**Double-action gravity-feed airbrush for scale modellers**

Modellers who paint figures, aircraft and vehicles need a hand-held sprayer for thin lines and soft blends. One finger has to control both media: pressing the trigger gives air, drawing it back gives paint. Users hold it like a pen for an hour at a time, from level to steeply nose down. They change colour often, so the paint path must come apart at the bench with few tools.

They also want to trim the air at the tool, and to limit how much paint a full pull gives, down to none. Both settings are made by hand and must stay put.

The paints are thinned acrylics, enamels and lacquers, and cleaning is done with lacquer thinner. Air comes from a small compressor through a light hose. Some users have hoses with a larger fitting, so both connections below must be offered.

It is a middle-priced tool, bought to last for years. Cost matters, but not at the expense of a smooth trigger. We expect to sell 15,000 a year.

| Need | Target or limit |
|---|---|
| Finest line | 0.5 mm wide or less |
| Paint carried, level to 45° nose down | at least 5 ml |
| Air supply | 1 to 3.5 bar in use, 5 bar at most |
| Finger force to start the air | 6 N at most, at any supply pressure |
| Finger travel from no paint to full paint, air on | at least 3 mm |
| Finger force to draw paint | 3 N at most |
| Barrel where the fingers hold it | 13 mm across at most |
| Overall length | 180 mm at most |
| Empty mass | 140 g at most |
| Rough handling | 50 N down and 30 N back on the trigger; 30 N sideways at the hose |
| Hose connections | M5 x 0.5 male or G1/8 male, as the user chooses |

---

**What the brief comes down to**

The fine line sets the nozzle, and the pen grip sets the barrel. The hard part is between them: one finger works an air valve and a paint needle that cross each other inside 13 mm. The worst loads are 5 bar inside, 50 N down and 30 N back on the trigger, and 30 N sideways at the hose.

**1. Air runs inside the barrel**

The air valve sits in a stem under the trigger, so the finger pushes straight onto it. Air must then travel forward to the nozzle.
- A separate tube below the barrel is easy to make. With a 1.6 mm bore and 0.4 mm walls, though, it turns an 11 mm barrel into 13.4 mm, over the limit.
- I drill the passage in the barrel's wall instead, 1.6 mm and then 1.4 mm in diameter. Each step is under 14 diameters long. It slopes 1.4° away from the axis and keeps 0.6 mm of wall beside the packing screw's thread.

**2. The cup leans back 24°**

The cup stands upright when the nose points 24° down, the middle of the working range. It holds 7.6 ml upright and about 5.7 ml with the barrel level.
- The same cup set square to the barrel would keep only about 3.5 ml at 45° nose down.
- A 10 ml cup would be about 6 mm taller, in the user's line of sight. I leave that out.

**3. A 0.2 mm orifice and a slow needle**

A 0.2 mm orifice suits lines under 0.5 mm. The needle is 1.2 mm stainless wire. Its point grows from 0.05 to 0.6 mm over 5.2 mm, about 6° included.
- Drawn back, it clears the orifice after (0.2 − 0.05) × 5.2 / 0.55 = 1.4 mm, or about 3.7 mm at the finger.
- A 12° point would clear in 0.7 mm, or 1.9 mm at the finger, which is too abrupt.
- The stroke is 2.2 mm, so its last 0.8 mm adds little paint.

Air leaves through a ring gap of about 0.15 mm between the nozzle and its cap. A four-pronged crown reaches 0.3 mm past the needle's tip.

**4. The trigger straddles the needle**

The trigger is forked over the needle and pinned to a small piston below it. Pressing moves the piston 1.2 mm, until its collar lands in the stem. The valve therefore never takes the 50 N.

Drawing back swings the trigger against a rocker, which pushes the chuck tube that holds the needle. The trigger could push the tube directly, but it would then scrape down the tube's edge whenever air and paint are worked together. The rocker's rounded belly gives it a smooth face.

The needle spring has a rate of 70,000 × 0.45⁴ / (8 × 4.35³ × 12) = 0.36 N/mm. It gives 3.0 N shut and 3.8 N fully back, or up to about 1.6 N at the finger before packing drag. It seats the chuck tube on the barrel's floor, so it does not drive the needle into the nozzle. Backing out the spring case lightens the pull.

**5. The valve shuts with the supply**

An O-ring on the valve pin closes upward on a conical seat, helped by the supply. The spring adds 2.3 N to the supply's push and seal drag an estimated 1.1 N.
- A 1.5 x 1 mm ring would seal at about 2.8 mm diameter. At 5 bar that gives 6.2 mm² × 0.5 MPa + 2.3 N + 1.1 N = 6.5 N, over the limit.
- I use a 1 x 1 mm ring, which seals at about 2.3 mm. That gives 4.2 mm² × 0.5 MPa + 2.3 N + 1.1 N = 5.5 N at 5 bar, and 4.9 N at 3.5 bar.

A weaker spring would lower both, but it must also lift the piston and trigger against that drag. The smaller ring needs a 1.9 mm throat, so the pin is only 1.2 mm thick there. This leaves the air 1.7 mm², about twice the area of the 1 mm riser that follows. The finger force and the air flow must still be measured.

**6. Two settings by hand**

- *Air:* a conical screw under the cup crosses the air passage and opens over 2.6 turns. Its O-ring seals it and is there to hold the setting. The point of its seat leaves 0.35 mm of brass below the paint bore.
- *Paint:* a screw in the tail stops the chuck nut anywhere from 2.2 mm of travel down to none. Turned further, it presses the chuck tube on its floor, not the needle into the nozzle. An O-ring on its neck drags in the handle. Whether both settings stay put must be tested.

**7. Keeping paint, air and thinner apart**

Only PTFE seals touch the paint: a washer behind the head and a packing round the needle. The head's O-ring is FKM, since thinner can reach it during cleaning; ketones and esters in many thinners still swell it, so it must not soak. The other O-rings are NBR. Air-side squeeze runs from 12% at the piston to 21% at the throttle.

**Making 15,000 a year**

- **Turned brass (C360):** barrel, cup, lid, head, caps, stem, valve parts, trigger and handle. A casting would still need every bore and thread cut. Threads are fine, with at least four turns engaged where walls are thin.
- **Soldered joints:** cup, throttle boss and air stem are silver-soldered to the barrel on saddles or a cone. The air passages, paint bore, piston bore and throttle seat are cut afterwards, so that they line up.
- **Finish:** visible brass is polished and chromed, with threads and fits masked.
- **Knurls:** caps, lid, trigger and throttle knob come from straight-knurled drawn rod. The adapter's diamond pattern is cut.
- **Nozzle:** turned nickel silver, micro-drilled, with a lapped seat.
- **Rocker:** stamped and bent from 0.7 mm stainless spring strip.
- **Paint seal and packing:** turned from PTFE rod.
- **Springs:** coiled from stainless wire.
- **Bought:** eight O-rings and the 1 x 3 mm trigger pin.

**Order of assembly**

1. Solder, drill, polish and plate the barrel group.
2. Fit the needle packing and its screw from behind.
3. Seat the piston's O-ring, then screw in the loaded air valve.
4. Wind the throttle screw into its gland from inside, press on its knob, and fit the gland.
5. Fit the head with its two seals, then nozzle, nozzle cap and crown.
6. Drop in the rocker, then the trigger with its pinned piston.
7. Slide in the chuck tube and spring; screw the spring case home.
8. Feed the needle from behind until it seats; tighten the chuck nut.
9. Add handle, stop screw, hose adapter and lid. Spray a test line.

**Check against the brief**

| Target | Verdict |
|---|---|
| Line 0.5 mm | To be tested |
| Paint 5 ml | Met: about 5.7 ml level, 5.9 ml at 45° |
| Supply up to 5 bar | To be tested for leaks |
| Air force 6 N | To be tested: 5.5 N at 5 bar by sums, with seal drag estimated |
| Paint control 3 mm | Met: about 3.7 mm |
| Paint force 3 N | To be tested: 1.6 N plus packing drag |
| Barrel 13 mm | Met: 11 mm |
| Length 180 mm | Met: 161 mm, crown to tail knob at full travel |
| Mass 140 g | To be tested: estimated 127 g |
| Rough handling | To be tested. By sums, 30 N back gives about 200 MPa in the trigger's fork with the stop screw home, and 530 MPa in the rocker at full pull; the hose load gives 57 MPa in the valve body's seal groove |
| Hose threads | Met: M5 x 0.5 on the hose adapter, G1/8 with it off |
| Few tools for cleaning | Met: needle and caps come off by hand; the nozzle takes a 2.2 mm spanner, the head a 9.5 mm one, the packing a screwdriver |
| Years of use, an hour at a time | Not shown: packing, needle seat and O-rings need a wear test, and the grip a user trial |
| 15,000 a year | Not shown: the processes above suit it, but machine hours and cost must be worked out |

**Weak spots still open**

- The valve spring's 2.3 N has to beat about 1.1 N of seal drag. Check the trigger's return on the first one built. If it sticks, the piston's seal needs less squeeze: the 6 N limit leaves only 0.5 N for a stiffer spring.
- The hose adapter has only about 0.5 mm of wall between its knurl and its thread relief. By sums, the hose load gives about 6 MPa there.
- The paint washer's 0.2 mm squeeze could fall to an estimated 0.05 mm over the tolerances. Before release, tighten them or thicken the washer, and try the seal at its least squeeze.

design.py (build123d, millimetres) builds the pieces and their assembly, and ends with product, the parts list, where each made piece names the folder of its shop programs. Its other words: bodies: what moves as one, the first standing still; joins: how the copies of a body hold; joints: a tree, each at 0 in the pose drawn; holds_by: the pair that keeps a setting, or hand, or load; loose: taken away before the rest moves; stops: copies that meet at the end of a range; followers: pushed along until they touch; springs: their two ends; order: each copy with the way it comes from, and how far; show: about six seconds of the product at work; stands: false if it is held, hung or bolted down; comes_out: pulls right out; yearly: how many are made in a year; spec: the ratings, loads, sizes and flows of such a product. Part 1 of 2:

FILE: design.py
"""Double-action gravity-feed airbrush: 0.2 nozzle, air throttle and needle travel stop."""
from itertools import pairwise
from math import copysign, cos, radians, sin, tan
from typing import NamedTuple

from build123d import *


class Thread(NamedTuple):
    d: float
    pitch: float
    start: float  # tip or mouth
    end: float
    male: bool = False
    angle: int = 60


class Hole(NamedTuple):
    d: float
    start: float
    end: float  # of the full diameter
    point: int = 118


class Groove(NamedTuple):
    d: float  # at its root
    start: float
    end: float


class Flats(NamedTuple):
    count: int
    across: float
    start: float
    end: float


class Flutes(NamedTuple):
    count: int
    d: float
    start: float
    end: float
    cutter: float
    depth: float


class Knurl(NamedTuple):  # straight, and drawn in the rod that the piece is turned from
    count: int
    d: float
    start: float
    end: float
    depth: float = 0.25


def band(d, start, end, edge=0.2):
    """The corners of a collar with chamfered edges."""
    return [(d - 2 * edge, start), (d, start + edge), (d, end - edge), (d - 2 * edge, end)]


def stud(thread, shoulder):
    """The corners of a male thread from its shoulder to its chamfered tip."""
    lead = 0.7 * thread.pitch
    way = 1 if shoulder > thread.start else -1
    return [(thread.d - 2 * lead, thread.start), (thread.d, thread.start + way * lead), (thread.d, shoulder)][::way]


def relief(thread, shoulder):
    return Groove(thread.d - 1.4 * thread.pitch, *sorted((thread.end, shoulder)))


def core(thread, end, point=118):
    """The tapping hole of a female thread."""
    return Hole(round((thread.d - thread.pitch) * 20) / 20, thread.start, end, point)


def lead_in(bore):
    """The cone at a bore's mouth that eases an O-ring in."""
    return Hole(bore.d + 2 * LEAD, bore.start + copysign(LEAD, bore.start - bore.end), bore.start, 60)


def teeth(knurl):
    """The corners of a knurl's section, before its crests are turned."""
    return [Vector(knurl.d / 2 + (0.1 if k % 2 == 0 else -knurl.depth), 0).rotate(Axis.Z, 180 * k / knurl.count) for k in range(2 * knurl.count)]


def slope(angle):
    return tan(radians(angle))


# Outlines are (diameter, z) from low z to high; a third number is the radius of the arc that leads there, hollow if negative.
# Axes, in the body's coordinates: z runs back from its front face, x is up.
BARREL_D, BODY_L = 11, 78
CUP_AT, CUP_LEAN = 13.4, 24
THROTTLE_AT = 16.5
STEM_AT, STEM_RAKE = 52.6, 13
CUP_AXIS = Pos(0, 0, CUP_AT) * Rot(0, 90 - CUP_LEAN, 0)
THROTTLE_AXIS = Pos(0, 0, THROTTLE_AT) * Rot(0, -90, 0)
STEM_AXIS = Pos(0, 0, STEM_AT) * Rot(0, STEM_RAKE - 90, 0)
PLAY, FLAT = 0.05, 180
NEEDLE_D, NEEDLE_TRAVEL, AIR_STROKE, THROTTLE_TRAVEL = 1.2, 2.2, 1.2, 0.9
RING_W, LAND, LEAD = 1.3, 0.5, 0.25  # a 1 mm O-ring's groove, the land that keeps it off the lead-in, and that lead-in a side
# Where a hollow piece has no room for a diameter of thread, four fine turns or more engage and outlast its wall.

# Needle: a fine cone that seats and meters, a slimmer one behind it, and a tail that finds the stop screw
NEEDLE_L, POINT_D, POINT_L, TAPER_D, TAPER_END = 140, 0.05, 5.2, 0.6, 17
POINT_RUN = POINT_L / (TAPER_D - POINT_D)  # length per mm of diameter
NEEDLE = [(POINT_D, 0), (TAPER_D, POINT_L), (NEEDLE_D, TAPER_END), (NEEDLE_D, NEEDLE_L - 1), (0.3, NEEDLE_L)]

# Head
CAP_AT, NOZZLE_AT, HEAD_END = -6.6, -9.9, 7.6
HEAD_NOSE = Thread(5.5, 0.5, NOZZLE_AT, CAP_AT - 1, True)
HEAD_SEAL = Groove(6.7, LAND, LAND + RING_W)
HEAD_STUD = Thread(8, 0.5, HEAD_END, HEAD_SEAL.end, True)
HEAD_MOUTH, RING_FLOOR = Hole(8.3, 0, HEAD_SEAL.end + 0.1, FLAT), HEAD_END + 1.6  # in the body
# The paint seal is a PTFE washer that sits on the head's spigot and is squeezed against the body
WASHER_SQUEEZE = 0.2
WASHER_D, WASHER_T, HEAD_SPIGOT_D, HEAD_SPIGOT_END = 4, RING_FLOOR - HEAD_END + WASHER_SQUEEZE, 2.6, RING_FLOOR - 0.1
WASHER, WASHER_HOLE = [(WASHER_D, 0), (WASHER_D, WASHER_T)], Hole(HEAD_SPIGOT_D, WASHER_T, 0)
HEAD_HEX = Flats(6, 9.5, -2.1, 0)
HEAD = [*stud(HEAD_NOSE, CAP_AT), (6.4, CAP_AT), *band(10.6, HEAD_HEX.start, 0, 0.6), *((HEAD_MOUTH.d - 2 * PLAY, z) for z in (0, LAND)),
        *stud(HEAD_STUD, HEAD_SEAL.end), (HEAD_SPIGOT_D, HEAD_END), (HEAD_SPIGOT_D, HEAD_SPIGOT_END)]
HEAD_SOCKET = Thread(2, 0.25, NOZZLE_AT, NOZZLE_AT + 3.4)
HEAD_BORE = core(HEAD_SOCKET, HEAD_SPIGOT_END)
JETS, JET_FRONT_R, JET_REAR_R, JET_KNEE = 3, 1.7, 2.7, -3.3
JET_PATHS = [(0.7, (JET_FRONT_R, 0, NOZZLE_AT), (JET_FRONT_R, 0, JET_KNEE + 0.3)), (1.1, (JET_REAR_R, 0, HEAD_END), (JET_FRONT_R + 0.2, 0, JET_KNEE))]

# Nozzle
ORIFICE_D, SEAT_L, NOZZLE_TIP = 0.2, 0.3, -6.4
NOZZLE_STUD = Thread(*HEAD_SOCKET[:2], 3, 0.9, True)
NOZZLE_FLATS = Flats(2, 2.2, -1.6, -0.4)  # the full collar behind them seals on the head
NOZZLE = [(0.5, NOZZLE_TIP), (0.65, NOZZLE_TIP + 1), (1.3, -3.8), (1.9, NOZZLE_FLATS.start), (2.6, NOZZLE_FLATS.start), (2.6, 0), *stud(NOZZLE_STUD, 0)]
# The needle seats right at the orifice, in a cone like its own; the wider cone behind it is drilled in fine steps
NOZZLE_BORE = Hole(1, NOZZLE_STUD.start, -1)
NOZZLE_INSIDE = [(ORIFICE_D, NOZZLE_TIP), (ORIFICE_D + SEAT_L / POINT_RUN, NOZZLE_TIP + SEAT_L), (NOZZLE_BORE.d, NOZZLE_BORE.end), (NOZZLE_BORE.d, NOZZLE_BORE.start)]
NEEDLE_AT = NOZZLE_AT + NOZZLE_TIP - POINT_RUN * (ORIFICE_D - POINT_D)

# Nozzle cap and needle cap
CAP_L, CAP_TIP = 6.4, -9.4
CAP_NOSE = Thread(3.5, 0.35, -9.1, -CAP_L - 0.9, True)
CAP_KNURL = Knurl(24, 7.4, -2.1, -0.5)
CAP = [(1.6, CAP_TIP), *stud(CAP_NOSE, -CAP_L), (5.7, -CAP_L), (6.6, CAP_KNURL.start), *band(*CAP_KNURL[1:4]), (6.6, CAP_KNURL.end), (6.6, 0)]
CAP_SOCKET = Thread(*HEAD_NOSE[:2], 0, -3.9)
CAP_BORES = [core(CAP_SOCKET, -4.7), Hole(2.2, 0, -8.7), Hole(0.85, 0, CAP_TIP)]
CROWN_L, NOTCH_DEPTH, NOTCH_ANGLE = 5, 2.9, 60
CROWN_KNURL = Knurl(20, 6.3, -1.6, 0)
CROWN = [(5.3, -CROWN_L), *band(*CROWN_KNURL[1:4], 0.3)]
CROWN_SOCKET = Thread(*CAP_NOSE[:2], 0, -2.7)
CROWN_MOUTH = Hole(3.7, -CROWN_L, CROWN_SOCKET.end, FLAT)

# Cup and lid
CUP_FLOOR, CUP_H, CUP_D, CUP_FOOT_D, CUP_WALL, CUP_FLARE, CUP_CONE = 3, 27, 24, 9.1, 0.9, 30, 7.7
CUP_KNEE_D = CUP_FOOT_D + 2 * CUP_CONE * slope(CUP_FLARE)
CUP_R = (CUP_D - CUP_KNEE_D) / 2 / (1 - cos(radians(CUP_FLARE)))
CUP_WAIST = CUP_CONE + CUP_R * sin(radians(CUP_FLARE))
CUP = [(CUP_FOOT_D, 0), (CUP_KNEE_D, CUP_CONE), (CUP_D, CUP_WAIST, CUP_R), (CUP_D, CUP_H - 0.3), (CUP_D - 0.6, CUP_H)]
CUP_BORE_D = CUP_D - 2 * CUP_WALL
LID_SEAT_L, LID_TAPER = 3, 2  # a locking taper in the cup's mouth
CUP_MOUTH_D = CUP_BORE_D + 2 * LID_SEAT_L * slope(LID_TAPER)
CUP_INSIDE = [(CUP_FOOT_D - 2 * CUP_WALL / cos(radians(CUP_FLARE)), 0),
              (CUP_KNEE_D - 2 * CUP_WALL * cos(radians(CUP_FLARE)), CUP_CONE + CUP_WALL * sin(radians(CUP_FLARE))),
              (CUP_BORE_D, CUP_WAIST, CUP_R - CUP_WALL), (CUP_BORE_D, CUP_H - LID_SEAT_L), (CUP_MOUTH_D, CUP_H)]
CUP_RINGS, CUP_RING_R, RING_DEPTH = (21, 23.8), 1, 0.4
LID_KNURL = Knurl(90, 26.5, 0.8, 1.9)
LID_TOP = 2.6
LID_SKIRT, LID_GAP = -2.5, 0.6  # the skirt wedges in the cup before the flange can land
LID = [*((CUP_MOUTH_D + 2 * z * slope(LID_TAPER), z) for z in (LID_SKIRT, LID_GAP)), (25.4, LID_GAP),
       (LID_KNURL.d, LID_KNURL.start), (LID_KNURL.d, LID_KNURL.end), (25, 2.3), (0, LID_TOP, 260)]
LID_HOLLOW, LID_VENT = Hole(20.5, LID_SKIRT, 1.5, FLAT), Hole(1, LID_TOP, 0)

# Body
NOSE_D, NOSE_L, BODY_RINGS, BODY_RING_R = 10.4, 5, (1.2, 2.7, 4.2), 0.5
BODY = [(NOSE_D - 0.6, 0), (NOSE_D, 0.3), (NOSE_D, NOSE_L), (BARREL_D, 12), (BARREL_D, BODY_L - 0.2), (BARREL_D - 0.4, BODY_L)]
BODY_SOCKET = Thread(*HEAD_STUD[:2], 0, HEAD_END + 0.8)
PACKING_AT, PACKING_L = 28.5, 2
PAINT_BORE = Hole(2, RING_FLOOR, PACKING_AT)
BODY_FRONT = [HEAD_MOUTH, core(BODY_SOCKET, RING_FLOOR, FLAT), lead_in(HEAD_MOUTH)]
HANDLE_SOCKET, CASE_SOCKET, PACKING_SOCKET = Thread(9, 0.5, BODY_L, 69.2), Thread(7, 0.5, 68.4, 60.1), Thread(4, 0.5, 38, 31)
TUBE_AT = 54.7  # the chuck tube lands on the chamber's floor, so neither spring nor stop screw loads trigger or nozzle
CHAMBER, PACKING_BORE = core(CASE_SOCKET, TUBE_AT, FLAT), core(PACKING_SOCKET, PACKING_AT, FLAT)
BODY_REAR = [core(HANDLE_SOCKET, CASE_SOCKET.start, FLAT), CHAMBER, Hole(4.2, BODY_L, PACKING_SOCKET.start), PACKING_BORE]
WELL = Hole(6, CUP_FLOOR, 1)
SLOT_W, SLOT_FRONT, SLOT_REAR, SLOT_CORNER = 3.3, 48.5, 58.6, 1
FORK_FRONT, FORK_REAR, FORK_DOWN = 52, 55.6, 3.4  # here the slot goes deeper, for the trigger's fork
PISTON_BORE = Hole(SLOT_W, 0, 7.5, FLAT)
POCKET_AT, POCKET_D, POCKET_DOWN = 57.2, 2, 4.3
# The air passage is drilled from the head's chamber to the stem in two steps, sloping away from the packing's bores
AIR_DOWN, AIR_SLOPE, AIR_STEP, AIR_END = 2.9, 1.4, 31.2, 50.2
AIR_LINE = [(-AIR_DOWN - (z - RING_FLOOR) * slope(AIR_SLOPE), 0, z) for z in (RING_FLOOR, AIR_STEP, AIR_END)]
AIR_PATHS = [(d, *ends) for d, ends in zip((1.6, 1.4), pairwise(AIR_LINE))]
SEAT_APEX, SEAT_ANGLE, SEAT_MOUTH = 1.35, 60, Hole(4.5, BARREL_D, 4.4, FLAT)  # the throttle's conical seat crosses it
SEAT_CONE = Hole(2 * (SEAT_MOUTH.end - SEAT_APEX) * slope(SEAT_ANGLE / 2), BARREL_D, SEAT_MOUTH.end, SEAT_ANGLE)

# Needle packing and its screw
PACKING = [(PACKING_BORE.d - PLAY, z) for z in (0, PACKING_L + 0.1)]  # before its screw squeezes it into the bore and onto the needle
PACKING_HOLES = [Hole(1.5, 0, 1.4), Hole(NEEDLE_D, 0, PACKING[-1][1])]  # only a short lip drags on the needle
PACKING_STUD = Thread(*PACKING_SOCKET[:2], 6, 1.2, True)
PACKING_SCREW = [(3.3, 0), *band(PACKING_STUD.d, PACKING_STUD.end, PACKING_STUD.start, 0.35)]
PACKING_SCREW_HOLE = Hole(NEEDLE_D + 0.1, PACKING_STUD.start, 0)
DRIVER_W, DRIVER_DEPTH = 1, 1

# Throttle
BOSS_L, BOSS_TOP = 10.2, -7
BOSS = [(7.8, BOSS_TOP), (7.8, -5.2), (7.3, 0, -7)]
BOSS_SOCKET = Thread(5, 0.5, 0, BOSS_TOP)
GLAND_SEAL = Groove(4, -LAND - RING_W, -LAND)
BOSS_MOUTH = Hole(5.6, 0, GLAND_SEAL.start - 0.1, FLAT)
GLAND_STUD = Thread(*BOSS_SOCKET[:2], -4.2, GLAND_SEAL.start, True)
GLAND_HEX = Flats(6, 7.5, 0, 2.2)
GLAND = [*stud(GLAND_STUD, -LAND), *((BOSS_MOUTH.d - 2 * PLAY, z) for z in (-LAND, 0)), *band(8.6, 0, GLAND_HEX.end, 0.3)]
GLAND_SOCKET = Thread(3, 0.35, GLAND_HEX.end, -0.3)
GLAND_BORE = Hole(3.1, GLAND_STUD.start, GLAND_SOCKET.end, FLAT)
# The screw goes into the gland from inside, and its flange lands on the gland's end at full air
KNOB_DOWN, PIN_D, PIN_TIP_D, PIN_FLANGE_D, PIN_FLANGE_L = 15.2, 3.4, 0.6, 4.2, 0.5
PIN_FLANGE = BOSS_L + GLAND_STUD.start - KNOB_DOWN
THROTTLE_SEAL = Groove(2, -7.5, -6.5)  # for a thin ring: the neck under it bears the fingers at both stops
THROTTLE_STUD = Thread(*GLAND_SOCKET[:2], 0, THROTTLE_SEAL.end + LAND, True)
KNOB_HOLE, KNOB_FIT = Hole(2.5, 0, 3, FLAT), 0.02  # then the knob is pressed on until it bottoms
THROTTLE = [*((d, SEAT_APEX + THROTTLE_TRAVEL + d / 2 / slope(SEAT_ANGLE / 2) - KNOB_DOWN) for d in (PIN_TIP_D, PIN_D)),
            (PIN_D, PIN_FLANGE - PIN_FLANGE_L), (PIN_FLANGE_D, PIN_FLANGE - PIN_FLANGE_L), (PIN_FLANGE_D, PIN_FLANGE), *stud(THROTTLE_STUD, PIN_FLANGE)[:-1],
            (KNOB_HOLE.d + KNOB_FIT, 0), (KNOB_HOLE.d + KNOB_FIT, KNOB_HOLE.end - 0.8), (KNOB_HOLE.d - 0.4, KNOB_HOLE.end)]
KNOB_KNURL = Knurl(24, 8, 1.4, 3.2)
KNOB = [(6.6, 0), (7, 0.2), (7, KNOB_KNURL.start), *band(*KNOB_KNURL[1:4]), (0, 3.9, 10.7)]

# Air stem
STEM_L, STEM_D, STEM_TOP = 20, 8.5, -18.5
STEM = [(9.2, STEM_TOP), (9.2, -15), (STEM_D, -11, -23), (STEM_D, -0.2), (STEM_D - 0.4, 0)]
STEM_SOCKET = Thread(6, 0.5, 0, -7.1)
STEM_CHAMBER, PISTON_SEAL, ROD_BORE = core(STEM_SOCKET, -10.3, FLAT), Hole(3.7, 0, -11.6, FLAT), Hole(2, 0, STEM_TOP)
STEM_MOUTH, PISTON_LEAD = Hole(6.6, 0, -LAND - RING_W - 0.1, FLAT), Hole(4, 0, STEM_CHAMBER.end, 90)
STEM_BORES = [STEM_MOUTH, STEM_CHAMBER, lead_in(STEM_MOUTH), PISTON_SEAL, PISTON_LEAD]
COLLAR_BORE = Hole(PISTON_BORE.d, STEM_TOP, PISTON_BORE.end - STEM_L, FLAT)
RISER = 1, (-2.2, 0, STEM_SOCKET.end), (-3.7, 0, -16.9)  # drilled through the stem's mouth into the air passage, after soldering

# Air valve
VALVE_SEAL = Groove(5, -LAND - RING_W, -LAND)
VALVE_STUD = Thread(*STEM_SOCKET[:2], -6.3, VALVE_SEAL.start, True)
INLET = Thread(9.728, 0.907, 12.2, 7.4, True, 55)  # G1/8
VALVE_TOP, VALVE_END, VALVE_NOSE_D = STEM_CHAMBER.end + 2 * PLAY, 13.6, 4
VALVE = [(VALVE_NOSE_D, VALVE_TOP), (VALVE_NOSE_D, VALVE_STUD.start), *stud(VALVE_STUD, -LAND),
         *((STEM_MOUTH.d - 2 * PLAY, z) for z in (-LAND, 0)), (STEM_D - 0.4, 0), (STEM_D, 0.2), (STEM_D, 0.6),
         (INLET.d - 1.4, INLET.end, -7.5), *band(INLET.d, INLET.end, INLET.start, 0.7)[1:], (INLET.d - 1.4, VALVE_END)]
VALVE_SOCKET = Thread(5, 0.5, VALVE_END, 7.6)
VALVE_BORE, VALVE_THROAT, VALVE_GUIDE = core(VALVE_SOCKET, 1.35), Hole(1.9, VALVE_END, -7.3), Hole(1.3, VALVE_TOP, -6)
VALVE_MOUTH = Hole(2.2, VALVE_TOP, -8.6, FLAT)
PORT_AT = -7
PORT = 1.2, (-VALVE_NOSE_D / 2, 0, PORT_AT), (VALVE_NOSE_D / 2, 0, PORT_AT)
VALVE_PIN_AT, VALVE_PIN_D, VALVE_TAIL_D = 10, VALVE_GUIDE.d - 2 * PLAY, 1.4  # slim in the throat to pass the air, stouter inside the spring
SEAT_GROOVE = Groove(1, 10.4, 11.5)
VALVE_COLLAR_END = 12.6
VALVE_PIN = [(VALVE_PIN_D - 0.4, 0), (VALVE_PIN_D, 0.2), (VALVE_PIN_D, 9.7), (1.5, 10), (1.5, SEAT_GROOVE.end), (3.3, SEAT_GROOVE.end),
             (3.3, VALVE_COLLAR_END), (VALVE_TAIL_D, VALVE_COLLAR_END), (VALVE_TAIL_D, 21.8), (VALVE_TAIL_D - 0.4, 22)]
RETAINER_AT, RETAINER_STUD = 28.4, Thread(*VALVE_SOCKET[:2], 5, 0, True)
RETAINER = band(RETAINER_STUD.d, 0, RETAINER_STUD.start, 0.35)
RETAINER_HOLE = Hole(VALVE_TAIL_D + 2 * PLAY, RETAINER_STUD.start, 0)
KEY_W, KEY_R = 1.5, 2.05  # two notches take the key and pass the air
VALVE_SPRING = dict(wire=0.3, outer=2.8, active_coils=8, free_length=9.8, fitted_length=RETAINER_AT - VALVE_PIN_AT - VALVE_COLLAR_END)

# Hose adapter
ADAPTER_AT, ADAPTER_D, ADAPTER_L, ADAPTER_STEP, ADAPTER_END = 27.2, 11.5, 8, 10.6, 16.8
ADAPTER_SOCKET = Thread(*INLET[:2], 0, 5, angle=INLET.angle)  # G1/8
HOSE_STUD = Thread(5, 0.5, 14, ADAPTER_STEP + 1, True)  # M5 x 0.5 hose nut
ADAPTER = [*band(ADAPTER_D, 0, ADAPTER_L, 0.4), (6.4, ADAPTER_L), (6.4, ADAPTER_STEP), *stud(HOSE_STUD, ADAPTER_STEP),
           (4.3, ADAPTER_END - 0.5), (3.3, ADAPTER_END)]
ADAPTER_FLOOR = STEM_L + VALVE_END - ADAPTER_AT  # the inlet lands here, and the seal lies in a recess
ADAPTER_RECESS = Hole(7, 0, ADAPTER_FLOOR + 0.8, FLAT)
ADAPTER_RELIEF = Hole(INLET.d + 0.1, ADAPTER_SOCKET.end, ADAPTER_FLOOR, FLAT)  # the thread runs out into it at full depth
ADAPTER_BORES = [Hole(8.6, 0, ADAPTER_FLOOR, FLAT), ADAPTER_RECESS, Hole(2.5, 0, ADAPTER_END)]
DIAMONDS, DIAMOND_LEAD, DIAMOND_DEPTH, DIAMOND_ANGLE = 30, 60, 0.3, 120  # starts and lead of the knurl's grooves, cut in both hands

# Trigger and piston, both about their pin
PIVOT_DOWN, TRIGGER_LEAN = 2.65, 17
PULL, PULL_PRESSED = 24.6, 21.7  # degrees for the needle's whole travel, with the air off and on
PIVOT_D, PIVOT_FIT, BALL_R, FORK_W, FORK_END = 1, 0.01, 1.6, 1.5, 5.5  # the pin is tight in the piston
TRIGGER_D, TRIGGER_NECK, BUTTON_AT = 4, 2.9, 12.7
TRIGGER_FLATS = Flats(2, 2 * BALL_R, -BALL_R, BUTTON_AT)
BUTTON_KNURL = Knurl(40, 12, 13.1, 14.2)
TRIGGER = [(0, -BALL_R), (2 * BALL_R, 0, BALL_R), (TRIGGER_NECK, 1), (TRIGGER_NECK, 2.6), (TRIGGER_D, FORK_END), (TRIGGER_D, BUTTON_AT), (10.6, BUTTON_AT),
           (BUTTON_KNURL.d, BUTTON_KNURL.start), (BUTTON_KNURL.d, BUTTON_KNURL.end), (8, 15.1), (0, 15.3, 40)]
TRIGGER_HOLES, TRIGGER_HOLE_D = (8.8, 11.1), 1.6
TRIGGER_SINKS = [(2.1, (0, side * BALL_R, z), (0, side * (BALL_R - 0.15), z)) for z in TRIGGER_HOLES for side in (1, -1)]
COLLAR_D, ROD_D = PISTON_BORE.d - 2 * PLAY, ROD_BORE.d - PLAY

COLLAR_END, ROD_END = PISTON_BORE.end - AIR_STROKE - PIVOT_DOWN, VALVE_PIN_AT - PIVOT_DOWN
TONGUE = Flats(2, FORK_W - 2 * PLAY, -COLLAR_D / 2, BALL_R + 0.2)
PISTON = [(0, TONGUE.start), (COLLAR_D, 0, COLLAR_D / 2), (COLLAR_D, COLLAR_END), (ROD_D, COLLAR_END), (ROD_D, ROD_END - 0.3), (ROD_D - 0.3, ROD_END)]

LIFT = PIVOT_DOWN - (COLLAR_D + NEEDLE_D) / 2 / cos(radians(STEM_RAKE))  # free under the needle, so that the valve always shuts

# Rocker, about the point where it rocks on its pocket's rim, x up its leg
FOOT_DOWN, ROCKER_LEAN = 3.1, 25
ROCKER_T, ROCKER_W, FOOT_W, FOOT_L, FOOT_H = 0.7, SLOT_W - 0.2, 1.4, 1.1, 0.8
LEG_L, BELLY_R, BELLY, TIP_L = 6.8, 3.2, 45, 0.9  # the belly's radius is at the middle of the strip
EYE_W, EYE_LOW, EYE_HIGH = 1.4, 2.4, 4.6

# Chuck tube, spring, case and nut
TUBE_L, TUBE_D, TUBE_SHOULDER, FLANGE_L = 42, 3.5, 14, 4.5
NOTCH_UP, NOTCH_SLANT = 2.5, ROCKER_LEAN + 3  # the rocker pushes the notch's upper edge, just under the trigger's touch, so it is hardly bent
FOOT_AT = TUBE_AT + (FOOT_DOWN + NOTCH_UP) * slope(ROCKER_LEAN) - ROCKER_T / 2 / cos(radians(ROCKER_LEAN))
CASE_AT, CASE_L = TUBE_AT + FLANGE_L + NEEDLE_TRAVEL, 25  # screwed home on its collar, its nose ends the needle's travel
CASE_BORE, CASE_GUIDE = Hole(5, 0, CASE_L - 2, FLAT), Hole(3.6, CASE_L, 0)
COLLET_L, COLLET_D, COLLET_TIP_D, SLIT_W, SLIT_L = 2.2, 3, 2.1, 0.4, 11
TUBE_STUD = Thread(TUBE_D, 0.35, TUBE_L - COLLET_L, 34.5, True)
TUBE = [*band(CHAMBER.d - 2 * PLAY, 0, FLANGE_L), (CASE_BORE.d - 2 * PLAY, FLANGE_L), (CASE_BORE.d - 2 * PLAY, TUBE_SHOULDER),
        *stud(TUBE_STUD, TUBE_SHOULDER), (COLLET_TIP_D, TUBE_L)]
TUBE_BORES = [Hole(2.4, 0, 28.5), Hole(NEEDLE_D + PLAY, TUBE_L, 28.5)]
NEEDLE_SPRING = dict(wire=0.45, outer=4.8, active_coils=12, free_length=24, fitted_length=CASE_AT + CASE_BORE.end - TUBE_AT - TUBE_SHOULDER)
CASE_HOME, CASE_COLLAR_D, CASE_COLLAR_L = CASE_SOCKET.start - CASE_AT, 8, 1.2
CASE_STUD = Thread(*CASE_SOCKET[:2], 0, CASE_HOME - 1, True)
CASE_GRIP = (6.5, 18, 22.5)
CASE = [*stud(CASE_STUD, CASE_HOME), *band(CASE_COLLAR_D, CASE_HOME, CASE_HOME + CASE_COLLAR_L), (6.3, CASE_HOME + CASE_COLLAR_L),
        (6.3, CASE_GRIP[1] - 0.1), (CASE_GRIP[0], CASE_GRIP[1]), (CASE_GRIP[0], CASE_GRIP[2]), (6.3, CASE_GRIP[2] + 1), (4.6, CASE_L)]
NUT_CONE, NUT_L = 4, 9
NUT_AT = TUBE_AT + TUBE_STUD.start - NUT_CONE
NUT_SOCKET = Thread(*TUBE_STUD[:2], 0, NUT_CONE + 0.6)
NUT_GRIP = (6.3, 0.4, 5.5)
NUT = [(5.5, 0), (NUT_GRIP[0], NUT_GRIP[1]), (NUT_GRIP[0], NUT_GRIP[2]), (3.4, NUT_L)]
NUT_SEAT_D = 2.4
NUT_SEAT = NUT_CONE + COLLET_L * (COLLET_D - NUT_SEAT_D) / (COLLET_D - COLLET_TIP_D)
NUT_BORES = [core(NUT_SOCKET, NUT_SEAT - (NUT_SOCKET.d - NUT_SOCKET.pitch - NUT_SEAT_D) / 2 / slope(59)), Hole(NUT_SEAT_D, 0, 6.5), Hole(NEEDLE_D + 0.1, 0, NUT_L)]

# Handle and stop screw
HANDLE_L, STOP_GAP = 53, NEEDLE_TRAVEL + 0.4  # the screw pushes the chuck tube onto its floor before the knob lands
HANDLE_STUD = Thread(*HANDLE_SOCKET[:2], -6, -1, True)
HANDLE_FACETS = Flats(12, 10.6, 0, 13)
HANDLE = [*stud(HANDLE_STUD, 0), (BARREL_D - 0.4, 0), (BARREL_D, 0.2), (BARREL_D, 6), (10.4, 14, 110), (10.1, 47.5, -240), (6.6, HANDLE_L, 11)]
STOP_SOCKET = Thread(4, 0.5, 38, 30)
HANDLE_BORE, NECK_BORE = Hole(7.2, HANDLE_STUD.start, STOP_SOCKET.end), Hole(5.5, HANDLE_L, STOP_SOCKET.start)
STOP_AT = BODY_L + HANDLE_L + STOP_GAP
STOP_TIP, STOP_NECK, STOP_END = NUT_AT + NUT_L + NEEDLE_TRAVEL - STOP_AT, -13.5, 9
STOP_STUD = Thread(*STOP_SOCKET[:2], -24.5, STOP_NECK - 1, True)
STOP_SEAL = Groove(4, -8, -8 + RING_W)
STOP_FLUTES = Flutes(12, 7, 0, STOP_END, 3, 0.3)
STOP = [(3.3, STOP_TIP), *stud(STOP_STUD, STOP_NECK), (5, STOP_NECK), (NECK_BORE.d - 2 * PLAY, STOP_NECK + 0.2), (NECK_BORE.d - 2 * PLAY, 0),
        (6.4, 0), (STOP_FLUTES.d, 0.3), (STOP_FLUTES.d, 6.2), (2.4, STOP_END, 3)]
STOP_BORE, STOP_FUNNEL = Hole(1.8, STOP_END, STOP_TIP), Hole(2.9, STOP_TIP - 1, STOP_TIP, 60)  # they take the needle's tail


def turned(outline, mode=Mode.ADD):
    """Revolves an outline about Z."""
    corners = [(0, outline[0][1]), *outline, (0, outline[-1][1]), (0, outline[0][1])]
    with BuildSketch(Plane.XZ) as half:
        with BuildLine():
            for (d0, z0, *_), (d1, z1, *arc) in pairwise(corners):
                if arc:
                    RadiusArc((d0 / 2, z0), (d1 / 2, z1), -arc[0])
                elif abs(d1 - d0) + abs(z1 - z0) > 1e-6:
                    Line((d0 / 2, z0), (d1 / 2, z1))
        make_face()
    add(Solid.revolve(half.sketch.face(), 360, Axis.Z), mode=mode)


def drilled(*holes):
    for d, start, end, point in holes:
        tip = d / 2 / slope(point / 2) * (1 if end > start else -1)
        turned([(d, start), (d, end), (0, end + tip)], Mode.SUBTRACT)


def tapped(*threads):
    drilled(*(Hole(t.d, t.start, t.end, FLAT) for t in threads))


def drilled_between(d, start, end):
    way = Vector(end) - Vector(start)
    with Locations(Plane(start, z_dir=way)):
        drilled(Hole(d, -d / 4, way.length))


def grooved(*grooves):
    for d, start, end in grooves:
        with BuildSketch(Plane.XY.offset(start)) as ring:
            Circle(d)
            Circle(d / 2, mode=Mode.SUBTRACT)
        extrude(ring.sketch, end - start, mode=Mode.SUBTRACT)


def ringed(d, places, radius):
    """Round grooves in a diameter d."""
    with Locations(*[(0, 0, z) for z in places]):
        Torus(d / 2 - RING_DEPTH + radius, radius, mode=Mode.SUBTRACT)


def flatted(flats):
    with BuildSketch(Plane.XY.offset(flats.start)) as waste:
        with PolarLocations(flats.across / 2, flats.count, start_angle=90):
            Rectangle(2, 6, align=(Align.MIN, Align.CENTER))
    extrude(waste.sketch, flats.end - flats.start, mode=Mode.SUBTRACT)


def fluted(flutes):
    with BuildSketch(Plane.XY.offset(flutes.start - 0.5)) as waste:
        with PolarLocations((flutes.d + flutes.cutter) / 2 - flutes.depth, flutes.count, start_angle=180 / flutes.count):
            Circle(flutes.cutter / 2)
    extrude(waste.sketch, flutes.end - flutes.start + 1, mode=Mode.SUBTRACT)


def knurled(knurl):
    with BuildSketch() as section:
        Polygon(*teeth(knurl), align=None)
    extrude(section.sketch, BODY_L, both=True, mode=Mode.INTERSECT)


def coped(place):
    """Cuts the barrel's saddle in a piece that stands at that place on the body."""
    with Locations(place.inverse()):
        Cylinder(BARREL_D / 2, 2 * BODY_L, mode=Mode.SUBTRACT)


def make_needle_cap():
    with BuildPart() as cap:
        turned(CROWN)
        drilled(CROWN_MOUTH, core(CROWN_SOCKET, -CROWN_L))
        tapped(CROWN_SOCKET)
        knurled(CROWN_KNURL)
        half = NOTCH_DEPTH * slope(NOTCH_ANGLE / 2)
        with BuildSketch(Plane.XZ, Plane.YZ):
            Polygon((-half, -CROWN_L), (half, -CROWN_L), (0, NOTCH_DEPTH - CROWN_L), align=None)
        extrude(amount=CROWN_KNURL.d, both=True, mode=Mode.SUBTRACT)
    return cap.part


def make_nozzle_cap():
    with BuildPart() as cap:
        turned(CAP)
        grooved(relief(CAP_NOSE, -CAP_L))
        drilled(*CAP_BORES)
        tapped(CAP_SOCKET)
        knurled(CAP_KNURL)
    return cap.part


def make_nozzle():
    with BuildPart() as nozzle:
        turned(NOZZLE)
        grooved(relief(NOZZLE_STUD, 0))
        turned(NOZZLE_INSIDE, Mode.SUBTRACT)
        flatted(NOZZLE_FLATS)
    return nozzle.part


def make_head():
    with BuildPart() as head:
        turned(HEAD)
        grooved(relief(HEAD_NOSE, CAP_AT), HEAD_SEAL)
        drilled(HEAD_BORE)
        tapped(HEAD_SOCKET)
        flatted(HEAD_HEX)
        with PolarLocations(0, JETS):
            for path in JET_PATHS:
                drilled_between(*path)
    return head.part


def make_paint_seal():
    with BuildPart() as washer:
        turned(WASHER)
        drilled(WASHER_HOLE)
    return washer.part


def make_body():
    with BuildPart() as body:
        turned(BODY)
        ringed(NOSE_D, BODY_RINGS, BODY_RING_R)
        drilled(*BODY_FRONT, PAINT_BORE, *BODY_REAR)
        tapped(BODY_SOCKET, HANDLE_SOCKET, CASE_SOCKET, PACKING_SOCKET)
        with Locations(CUP_AXIS):
            drilled(WELL)
            with Locations((0, 0, CUP_FLOOR)):
                turned([CUP[0], (CUP_KNEE_D, CUP_CONE)], Mode.SUBTRACT)
        with Locations(STEM_AXIS):
            drilled(PISTON_BORE)
        # Trigger slot, and the pocket for the rocker's foot
        for front, rear, down in ((SLOT_FRONT, SLOT_REAR, 0), (FORK_FRONT, FORK_REAR, FORK_DOWN)):
            with BuildSketch(Plane.YZ.offset(-down)):
                with Locations((0, (front + rear) / 2)):
                    RectangleRounded(SLOT_W, rear - front, SLOT_CORNER)
            extrude(amount=BARREL_D, mode=Mode.SUBTRACT)
        with Locations(Plane((0, 0, POCKET_AT), z_dir=(-1, 0, 0))):
            drilled(Hole(POCKET_D, 0, POCKET_DOWN, FLAT))
        # Air passage, its riser from the stem, and the throttle's seat
        for path in AIR_PATHS:
            drilled_between(*path)
        with Locations(STEM_AXIS * Pos(0, 0, STEM_L)):
            drilled_between(*RISER)
        with Locations(THROTTLE_AXIS):
            drilled(SEAT_MOUTH, SEAT_CONE)
    return body.part


def make_cup():
    with BuildPart() as cup:
        turned(CUP)
        turned(CUP_INSIDE, Mode.SUBTRACT)
        ringed(CUP_D, CUP_RINGS, CUP_RING_R)
    return cup.part


def make_lid():
    with BuildPart() as lid:
        turned(LID)
        drilled(LID_HOLLOW, LID_VENT)
        knurled(LID_KNURL)
    return lid.part


def make_throttle_boss():
    with BuildPart() as boss:
        turned(BOSS)
        drilled(BOSS_MOUTH, lead_in(BOSS_MOUTH))
        tapped(BOSS_SOCKET)
        coped(THROTTLE_AXIS * Pos(0, 0, BOSS_L))
    return boss.part


def make_throttle_gland():
    with BuildPart() as gland:
        turned(GLAND)
        grooved(GLAND_SEAL)
        drilled(GLAND_BORE, lead_in(GLAND_BORE))
        tapped(GLAND_SOCKET)
        flatted(GLAND_HEX)
    return gland.part


def make_throttle_screw():
    with BuildPart() as screw:
        turned(THROTTLE)
        grooved(THROTTLE_SEAL)
    return screw.part


def make_throttle_knob():
    with BuildPart() as knob:
        turned(KNOB)
        drilled(KNOB_HOLE)
        knurled(KNOB_KNURL)
    return knob.part


def make_air_stem():
    with BuildPart() as stem:
        turned(STEM)
        drilled(*STEM_BORES, ROD_BORE, COLLAR_BORE)
        tapped(STEM_SOCKET)
        drilled_between(*RISER)
        coped(STEM_AXIS * Pos(0, 0, STEM_L))
    return stem.part


def make_valve_body():
    with BuildPart() as valve:
        turned(VALVE)
        grooved(VALVE_SEAL)
        drilled(VALVE_BORE, VALVE_THROAT, VALVE_GUIDE, VALVE_MOUTH)
        tapped(VALVE_SOCKET)
        drilled_between(*PORT)
    return valve.part


def make_valve_pin():
    with BuildPart() as pin:
        turned(VALVE_PIN)
        grooved(SEAT_GROOVE)
    return pin.part


def make_valve_retainer():
    with BuildPart() as retainer:
        turned(RETAINER)
        drilled(RETAINER_HOLE)
        with BuildSketch():
            with PolarLocations(KEY_R + KEY_W, 2):
                SlotCenterToCenter(2 * KEY_W, KEY_W)
        extrude(amount=RETAINER_STUD.start, mode=Mode.SUBTRACT)
    return retainer.part

def make_hose_adapter():
    with BuildPart() as adapter:
        turned(ADAPTER)
        grooved(relief(HOSE_STUD, ADAPTER_STEP))
        drilled(*ADAPTER_BORES, ADAPTER_RELIEF)
        tapped(ADAPTER_SOCKET)
        root, crest = ADAPTER_D / 2 - DIAMOND_DEPTH, DIAMOND_LEAD / DIAMONDS / 2 / slope(DIAMOND_ANGLE / 2)
        with BuildSketch(mode=Mode.PRIVATE) as star:
            Polygon(*[Vector(root + crest * (k % 2), 0).rotate(Axis.Z, 180 * k / DIAMONDS) for k in range(2 * DIAMONDS)], align=None)
        for hand in (1, -1):
            add(Solid.extrude_linear_with_rotation(star.face(), (0, 0, 0), (0, 0, ADAPTER_END + 1), hand * 360 * (ADAPTER_END + 1) / DIAMOND_LEAD), mode=Mode.INTERSECT)
    return adapter.part


def make_trigger():
    with BuildPart() as trigger:
        turned(TRIGGER)
        flatted(TRIGGER_FLATS)
        knurled(BUTTON_KNURL)
        with Locations((0, 0, FORK_END)):
            Box(TRIGGER_D, FORK_W, 2 * FORK_END, align=(Align.CENTER, Align.CENTER, Align.MAX), mode=Mode.SUBTRACT)
        with BuildSketch(Plane.XZ):
            Circle(PIVOT_D / 2 + PLAY)
            with Locations(*[(0, z) for z in TRIGGER_HOLES]):
                Circle(TRIGGER_HOLE_D / 2)
        extrude(amount=TRIGGER_D, both=True, mode=Mode.SUBTRACT)
        for sink in TRIGGER_SINKS:
            drilled_between(*sink)
    return trigger.part


def make_piston():
    with BuildPart() as piston:
        turned(PISTON)
        flatted(TONGUE)
        Cylinder((PIVOT_D - PIVOT_FIT) / 2, COLLAR_D, rotation=(90, 0, 0), mode=Mode.SUBTRACT)
    return piston.part


def make_rocker():
    with BuildPart() as rocker:
        with BuildSketch(Plane.ZX):
            with BuildLine():
                leg = Line((0, -FOOT_L), (0, LEG_L))
                belly = JernArc(leg @ 1, leg % 1, BELLY_R, -BELLY)
                PolarLine(belly @ 1, TIP_L, direction=belly % 1)
            trace(line_width=ROCKER_T)
        extrude(amount=ROCKER_W / 2, both=True)
        with BuildSketch():
            with Locations(((EYE_LOW + EYE_HIGH) / 2, 0)):
                SlotOverall(EYE_HIGH - EYE_LOW, EYE_W)
            with Locations((FOOT_H, (ROCKER_W + FOOT_W) / 2), (FOOT_H, -(ROCKER_W + FOOT_W) / 2)):
                Rectangle(2 * FOOT_L, ROCKER_W, align=(Align.MAX, Align.CENTER))
        extrude(amount=BELLY_R, both=True, mode=Mode.SUBTRACT)
    return rocker.part


def make_needle():
    with BuildPart() as needle:
        turned(NEEDLE)
    return needle.part


def make_needle_packing():
    with BuildPart() as packing:
        turned(PACKING)
        drilled(*PACKING_HOLES)
    return packing.part


def make_packing_screw():
    with BuildPart() as screw:
        turned(PACKING_SCREW)
        drilled(PACKING_SCREW_HOLE)
        with Locations((0, 0, PACKING_STUD.start)):
            Box(2 * PACKING_STUD.d, DRIVER_W, 2 * DRIVER_DEPTH, mode=Mode.SUBTRACT)
    return screw.part


def make_chuck_tube():
    with BuildPart() as tube:
        turned(TUBE)
        drilled(*TUBE_BORES)
        with Locations(Pos(NOTCH_UP, 0, 0) * Rot(0, NOTCH_SLANT, 0)):
            Box(2 * BARREL_D, SLOT_W, BARREL_D, align=(Align.CENTER, Align.CENTER, Align.MAX), mode=Mode.SUBTRACT)
        with Locations((0, 0, TUBE_L)):
            Box(BARREL_D, SLIT_W, 2 * SLIT_L, mode=Mode.SUBTRACT)
    return tube.part


def make_spring_case():
    with BuildPart() as case:
        turned(CASE)
        grooved(relief(CASE_STUD, CASE_HOME))
        drilled(CASE_BORE, CASE_GUIDE)
    return case.part


def make_chuck_nut():
    with BuildPart() as nut:
        turned(NUT)
        drilled(*NUT_BORES)
        tapped(NUT_SOCKET)
    return nut.part


def make_handle():
    with BuildPart() as handle:
        turned(HANDLE)
        grooved(relief(HANDLE_STUD, 0))
        drilled(HANDLE_BORE, NECK_BORE, lead_in(NECK_BORE))
        tapped(STOP_SOCKET)
        flatted(HANDLE_FACETS)
    return handle.part


def make_stop_screw():
    with BuildPart() as screw:
        turned(STOP)
        grooved(relief(STOP_STUD, STOP_NECK), STOP_SEAL)
        drilled(STOP_BORE, STOP_FUNNEL)
        fluted(STOP_FLUTES)
    return screw.part


def coil(spring):
    with BuildPart() as tube:
        with BuildSketch():
            Circle(spring["outer"] / 2)
            Circle(spring["outer"] / 2 - spring["wire"], mode=Mode.SUBTRACT)
        extrude(amount=spring["fitted_length"])
    return tube.part


def make_needle_spring():
    return coil(NEEDLE_SPRING)


def make_valve_spring():
    return coil(VALVE_SPRING)


def make_trigger_pin():
    with BuildPart() as pin:
        turned(band(PIVOT_D, 0, 3, 0.1))
    return pin.part


def make_o_ring(name):
    bore, cord = RINGS[name]
    with BuildPart() as ring:
        Torus((bore + cord) / 2, cord / 2)
    return ring.part


# O-rings, bore x cord, all on the air side and greased where they slide
RINGS = {"Head seal": (6.5, 1), "Gland seal": (4, 1), "Throttle seal": (2, 0.7), "Piston seal": (2, 1),
         "Valve seal": (5, 1), "Seat ring": (1, 1), "Adapter seal": (5, 1), "Friction ring": (4, 1)}

TILT = 27
LEANING = Rot(0, TILT, 0) * Plane((0, 0, 0), x_dir=(0, 0, 1), z_dir=(1, 0, 0)).location
POSE = Pos(-(LEANING * STEM_AXIS * Pos(ADAPTER[-1][0] / 2, 0, ADAPTER_AT + ADAPTER_END)).position) * LEANING


def barrel(z):
    return POSE * Pos(0, 0, z)


def cup(z):
    return POSE * CUP_AXIS * Pos(0, 0, z)


def throttle(z):
    return POSE * THROTTLE_AXIS * Pos(0, 0, z)


def stem(z):
    return POSE * STEM_AXIS * Pos(0, 0, z)


def middle(groove):
    return (groove.start + groove.end) / 2


FOOT = POSE * Pos(-FOOT_DOWN, 0, FOOT_AT) * Rot(0, ROCKER_LEAN, 0)

if __name__ == "__main__":
    assembly = Compound(children=[
        barrel(0) * make_body(),  # Body-1
        cup(CUP_FLOOR) * make_cup(),  # Cup-1
        cup(CUP_FLOOR + CUP_H) * make_lid(),  # Lid-1
        barrel(0) * make_head(),  # Head-1
        barrel(middle(HEAD_SEAL)) * make_o_ring("Head seal"),  # Head seal-1
        barrel(RING_FLOOR - WASHER_T) * make_paint_seal(),  # Paint seal-1
        barrel(NOZZLE_AT) * make_nozzle(),  # Nozzle-1
        barrel(CAP_AT) * make_nozzle_cap(),  # Nozzle cap-1
        barrel(CAP_AT - CAP_L) * make_needle_cap(),  # Needle cap-1
        throttle(BOSS_L) * make_throttle_boss(),  # Throttle boss-1
        throttle(BOSS_L) * make_throttle_gland(),  # Throttle gland-1
        throttle(BOSS_L + middle(GLAND_SEAL)) * make_o_ring("Gland seal"),  # Gland seal-1
        throttle(KNOB_DOWN) * make_throttle_screw(),  # Throttle screw-1
        throttle(KNOB_DOWN) * make_throttle_knob(),  # Throttle knob-1
        throttle(KNOB_DOWN + middle(THROTTLE_SEAL)) * make_o_ring("Throttle seal"),  # Throttle seal-1
        stem(STEM_L) * make_air_stem(),  # Air stem-1
        stem(STEM_L + (PISTON_SEAL.end + VALVE_TOP) / 2) * make_o_ring("Piston seal"),  # Piston seal-1
        stem(STEM_L) * make_valve_body(),  # Valve body-1
        stem(STEM_L + middle(VALVE_SEAL)) * make_o_ring("Valve seal"),  # Valve seal-1
        stem(VALVE_PIN_AT) * make_valve_pin(),  # Valve pin-1
        stem(VALVE_PIN_AT + middle(SEAT_GROOVE)) * make_o_ring("Seat ring"),  # Seat ring-1
        stem(VALVE_PIN_AT + VALVE_COLLAR_END) * make_valve_spring(),  # Valve spring-1
        stem(RETAINER_AT) * make_valve_retainer(),  # Valve retainer-1
        stem(ADAPTER_AT) * make_hose_adapter(),  # Hose adapter-1
        stem(ADAPTER_AT + (ADAPTER_FLOOR + ADAPTER_RECESS.end) / 2) * make_o_ring("Adapter seal"),  # Adapter seal-1
        stem(PIVOT_DOWN) * make_piston(),  # Piston-1
        stem(PIVOT_DOWN) * Rot(0, 180 + TRIGGER_LEAN - STEM_RAKE, 0) * make_trigger(),  # Trigger-1
        stem(PIVOT_DOWN) * Rot(90, 0, 0) * Pos(0, 0, -1.5) * make_trigger_pin(),  # Trigger pin-1
        FOOT * make_rocker(),  # Rocker-1
        barrel(PACKING_AT) * make_needle_packing(),  # Needle packing-1
        barrel(PACKING_AT + PACKING_L) * make_packing_screw(),  # Packing screw-1
        barrel(NEEDLE_AT) * make_needle(),  # Needle-1
        barrel(TUBE_AT) * make_chuck_tube(),  # Chuck tube-1
        barrel(TUBE_AT + TUBE_SHOULDER) * make_needle_spring(),  # Needle spring-1
        barrel(CASE_AT) * make_spring_case(),  # Spring case-1
        barrel(NUT_AT) * make_chuck_nut(),  # Chuck nut-1
        barrel(BODY_L) * make_handle(),  # Handle-1
        barrel(STOP_AT) * make_stop_screw(),  # Stop screw-1
        barrel(STOP_AT + middle(STOP_SEAL)) * make_o_ring("Friction ring"),  # Friction ring-1
    ])


def made(name, *threads, material="brass C360", finish="chrome"):
    planned = [{"male": t.male, "d": t.d, "pitch": t.pitch, "from": [0, 0, t.start], "to": [0, 0, t.end]} for t in threads]
    return {name: {"folder": name.lower().replace(" ", "_"), "material": material, "finish": finish, "threads": planned}}


def way(place, sign=1):
    return list(Plane(place).z_dir * sign)


def at(place):
    return list(place.position)


def turn(thread, travel):
    return 360 * travel / thread.pitch


def put(name, side, travel):
    return {"put": [name if name[0] == "@" else f"{name}-1"], "from": side, "travel": travel}


BACK, FRONT, ACROSS = way(barrel(0)), way(barrel(0), -1), [0, 1, 0]
UNDER, OVER, STEM_DOWN, STEM_UP = way(throttle(0)), way(throttle(0), -1), way(stem(0)), way(stem(0), -1)
THROTTLE_TURN, STOP_TURN = turn(THROTTLE_STUD, THROTTLE_TRAVEL), turn(STOP_STUD, NEEDLE_TRAVEL)
STOP_OFF = turn(STOP_STUD, STOP_AT + STOP_STUD.start - BODY_L - STOP_SOCKET.start)
CAP_OFF, CASE_BACK = turn(CAP_SOCKET, NOZZLE_AT - CAP_AT), turn(CASE_STUD, CASE_SOCKET.start + CASE_COLLAR_L - BODY_L - HANDLE_STUD.start)
SPRINGY = dict(material="stainless spring steel 301", finish="stainless steel")
PTFE = dict(material="PTFE", finish="white plastic")

product = {
    "name": "Double-action gravity-feed airbrush",
    "yearly": 15000,
    "stands": False,
    "pieces": {
        **made("Body", BODY_SOCKET, HANDLE_SOCKET, CASE_SOCKET, PACKING_SOCKET), **made("Cup"), **made("Lid"), **made("Paint seal", **PTFE),
        **made("Head", HEAD_NOSE, HEAD_STUD, HEAD_SOCKET), **made("Nozzle", NOZZLE_STUD, material="nickel silver", finish="nickel silver"),
        **made("Nozzle cap", CAP_NOSE, CAP_SOCKET), **made("Needle cap", CROWN_SOCKET),
        **made("Throttle boss", BOSS_SOCKET), **made("Throttle gland", GLAND_STUD, GLAND_SOCKET), **made("Throttle screw", THROTTLE_STUD),
        **made("Throttle knob"), **made("Air stem", STEM_SOCKET), **made("Valve body", VALVE_STUD, INLET, VALVE_SOCKET), **made("Valve pin", finish="brass"),
        **made("Valve spring", **SPRINGY), **made("Valve retainer", RETAINER_STUD, finish="brass"),
        **made("Hose adapter", ADAPTER_SOCKET, HOSE_STUD), **made("Piston", finish="brass"), **made("Trigger"),
        **made("Rocker", **SPRINGY), **made("Needle packing", **PTFE),
        **made("Packing screw", PACKING_STUD, finish="brass"), **made("Needle", **SPRINGY), **made("Chuck tube", TUBE_STUD, finish="nickel"),
        **made("Needle spring", **SPRINGY), **made("Spring case", CASE_STUD, finish="nickel"),
        **made("Chuck nut", NUT_SOCKET, finish="nickel"), **made("Handle", HANDLE_STUD, STOP_SOCKET), **made("Stop screw", STOP_STUD),
        "Trigger pin": {"bought": "ISO2338 1x3", "material": "stainless steel 304"},
        **{name: {"bought": f"ORING {bore}x{cord}", "material": "rubber FKM" if name == "Head seal" else "rubber NBR"} for name, (bore, cord) in RINGS.items()},
    },
    "bodies": {
        "frame": ["Body-1"], "piston": ["Piston-1", "Trigger pin-1"], "trigger": ["Trigger-1"], "rocker": ["Rocker-1"],
        "needle": ["Needle-1", "Chuck tube-1", "Chuck nut-1"], "valve": ["Valve pin-1", "Seat ring-1"],
        "throttle": ["Throttle screw-1", "Throttle knob-1", "Throttle seal-1"], "stop": ["Stop screw-1", "Friction ring-1"], "lid": ["Lid-1"],
        "cap": ["Nozzle cap-1", "Needle cap-1"], "case": ["Spring case-1"],
    },
    "joins": [
        *[[f"{name}-1", "Body-1", "solder"] for name in ("Cup", "Throttle boss", "Air stem")],  # silver solder, in a fixture
        ["Trigger pin-1", "Piston-1", "press"], ["Throttle knob-1", "Throttle screw-1", "press"],
        ["Chuck tube-1", "Needle-1", "clamp"],  # a collet that the chuck nut closes, with no cross screw
    ],

    "joints": [
        {"name": "press", "type": "slide", "on": "frame", "moves": "piston", "at": at(stem(PIVOT_DOWN)), "axis": STEM_DOWN, "range": [-LIFT, AIR_STROKE]},
        {"name": "valve", "type": "slide", "on": "frame", "moves": "valve", "at": at(stem(VALVE_PIN_AT)), "axis": STEM_DOWN, "range": [0, AIR_STROKE]},
        {"name": "pull", "type": "hinge", "on": "piston", "moves": "trigger", "at": at(stem(PIVOT_DOWN)), "axis": ACROSS, "range": [0, PULL]},
        {"name": "rocker", "type": "hinge", "on": "frame", "moves": "rocker", "at": at(FOOT), "axis": ACROSS, "range": [0, 21.2]},
        # With case and stop screw backed out, it goes 0.5 further, until the rocker meets the slot's end
        {"name": "needle", "type": "slide", "on": "frame", "moves": "needle", "at": at(barrel(TUBE_AT)), "axis": BACK, "range": [0, NEEDLE_TRAVEL]},
        {"name": "throttle", "type": "screw", "on": "frame", "moves": "throttle", "at": at(throttle(BOSS_L)), "axis": OVER, "pitch": THROTTLE_STUD.pitch,
         "range": [0, THROTTLE_TURN], "holds_by": ["Throttle seal-1", "Throttle gland-1"]},
        {"name": "stop", "type": "screw", "on": "frame", "moves": "stop", "at": at(barrel(STOP_AT)), "axis": FRONT, "pitch": STOP_STUD.pitch,
         "range": [STOP_OFF, STOP_TURN], "comes_out": True, "holds_by": ["Friction ring-1", "Handle-1"]},
        {"name": "preload", "type": "screw", "on": "frame", "moves": "case", "at": at(barrel(CASE_AT)), "axis": FRONT, "pitch": CASE_STUD.pitch,
         "range": [CASE_BACK, 0], "holds_by": ["Spring case-1", "Body-1"]},  # backed out for a lighter pull; the needle spring loads its thread
        {"name": "flush", "type": "screw", "on": "frame", "moves": "cap", "at": at(barrel(CAP_AT)), "axis": BACK, "pitch": CAP_SOCKET.pitch,
         "range": [CAP_OFF, 0], "comes_out": True},  # two turns out, the cap blows air back into the cup
        {"name": "lid", "type": "slide", "on": "frame", "moves": "lid", "at": at(cup(CUP_FLOOR + CUP_H)), "axis": way(cup(0)), "range": [0, 12], "loose": True},
    ],
    "followers": [
        {"joint": "valve", "between": ["Valve pin-1", "Piston-1"], "toward": -1},
        {"joint": "rocker", "between": ["Rocker-1", "Trigger-1"], "toward": -1},
        {"joint": "needle", "between": ["Chuck tube-1", "Rocker-1"], "toward": -1},
    ],
    "stops": [
        {"joint": "press", "at": -LIFT, "between": ["Piston-1", "Needle-1"]},
        {"joint": "press", "at": AIR_STROKE, "between": ["Piston-1", "Air stem-1"]},
        {"joint": "pull", "at": 0, "between": ["Trigger-1", "Body-1"]},
        {"joint": "valve", "at": 0, "between": ["Seat ring-1", "Valve body-1"]},
        {"joint": "needle", "at": 0, "between": ["Needle-1", "Nozzle-1"]},
        {"joint": "needle", "at": 0, "between": ["Chuck tube-1", "Body-1"]},
        {"joint": "needle", "at": NEEDLE_TRAVEL, "between": ["Chuck tube-1", "Spring case-1"]},
        {"joint": "preload", "at": CASE_BACK, "between": ["Spring case-1", "Handle-1"]},
        {"joint": "preload", "at": 0, "between": ["Spring case-1", "Body-1"]},
        {"joint": "flush", "at": 0, "between": ["Nozzle cap-1", "Head-1"]},
        {"joint": "throttle", "at": 0, "between": ["Throttle screw-1", "Throttle gland-1"]},
        {"joint": "throttle", "at": THROTTLE_TURN, "between": ["Throttle screw-1", "Body-1"]},
        {"joint": "stop", "at": STOP_TURN, "between": ["Stop screw-1", "Chuck nut-1"]},
    ],
    "springs": [
        {"copy": "Needle spring-1", "from": ["needle", at(barrel(TUBE_AT + TUBE_SHOULDER))], "to": ["case", at(barrel(CASE_AT + CASE_BORE.end))]},
        {"copy": "Valve spring-1", "from": ["valve", at(stem(VALVE_PIN_AT + VALVE_COLLAR_END))], "to": ["frame", at(stem(RETAINER_AT))]},
    ],
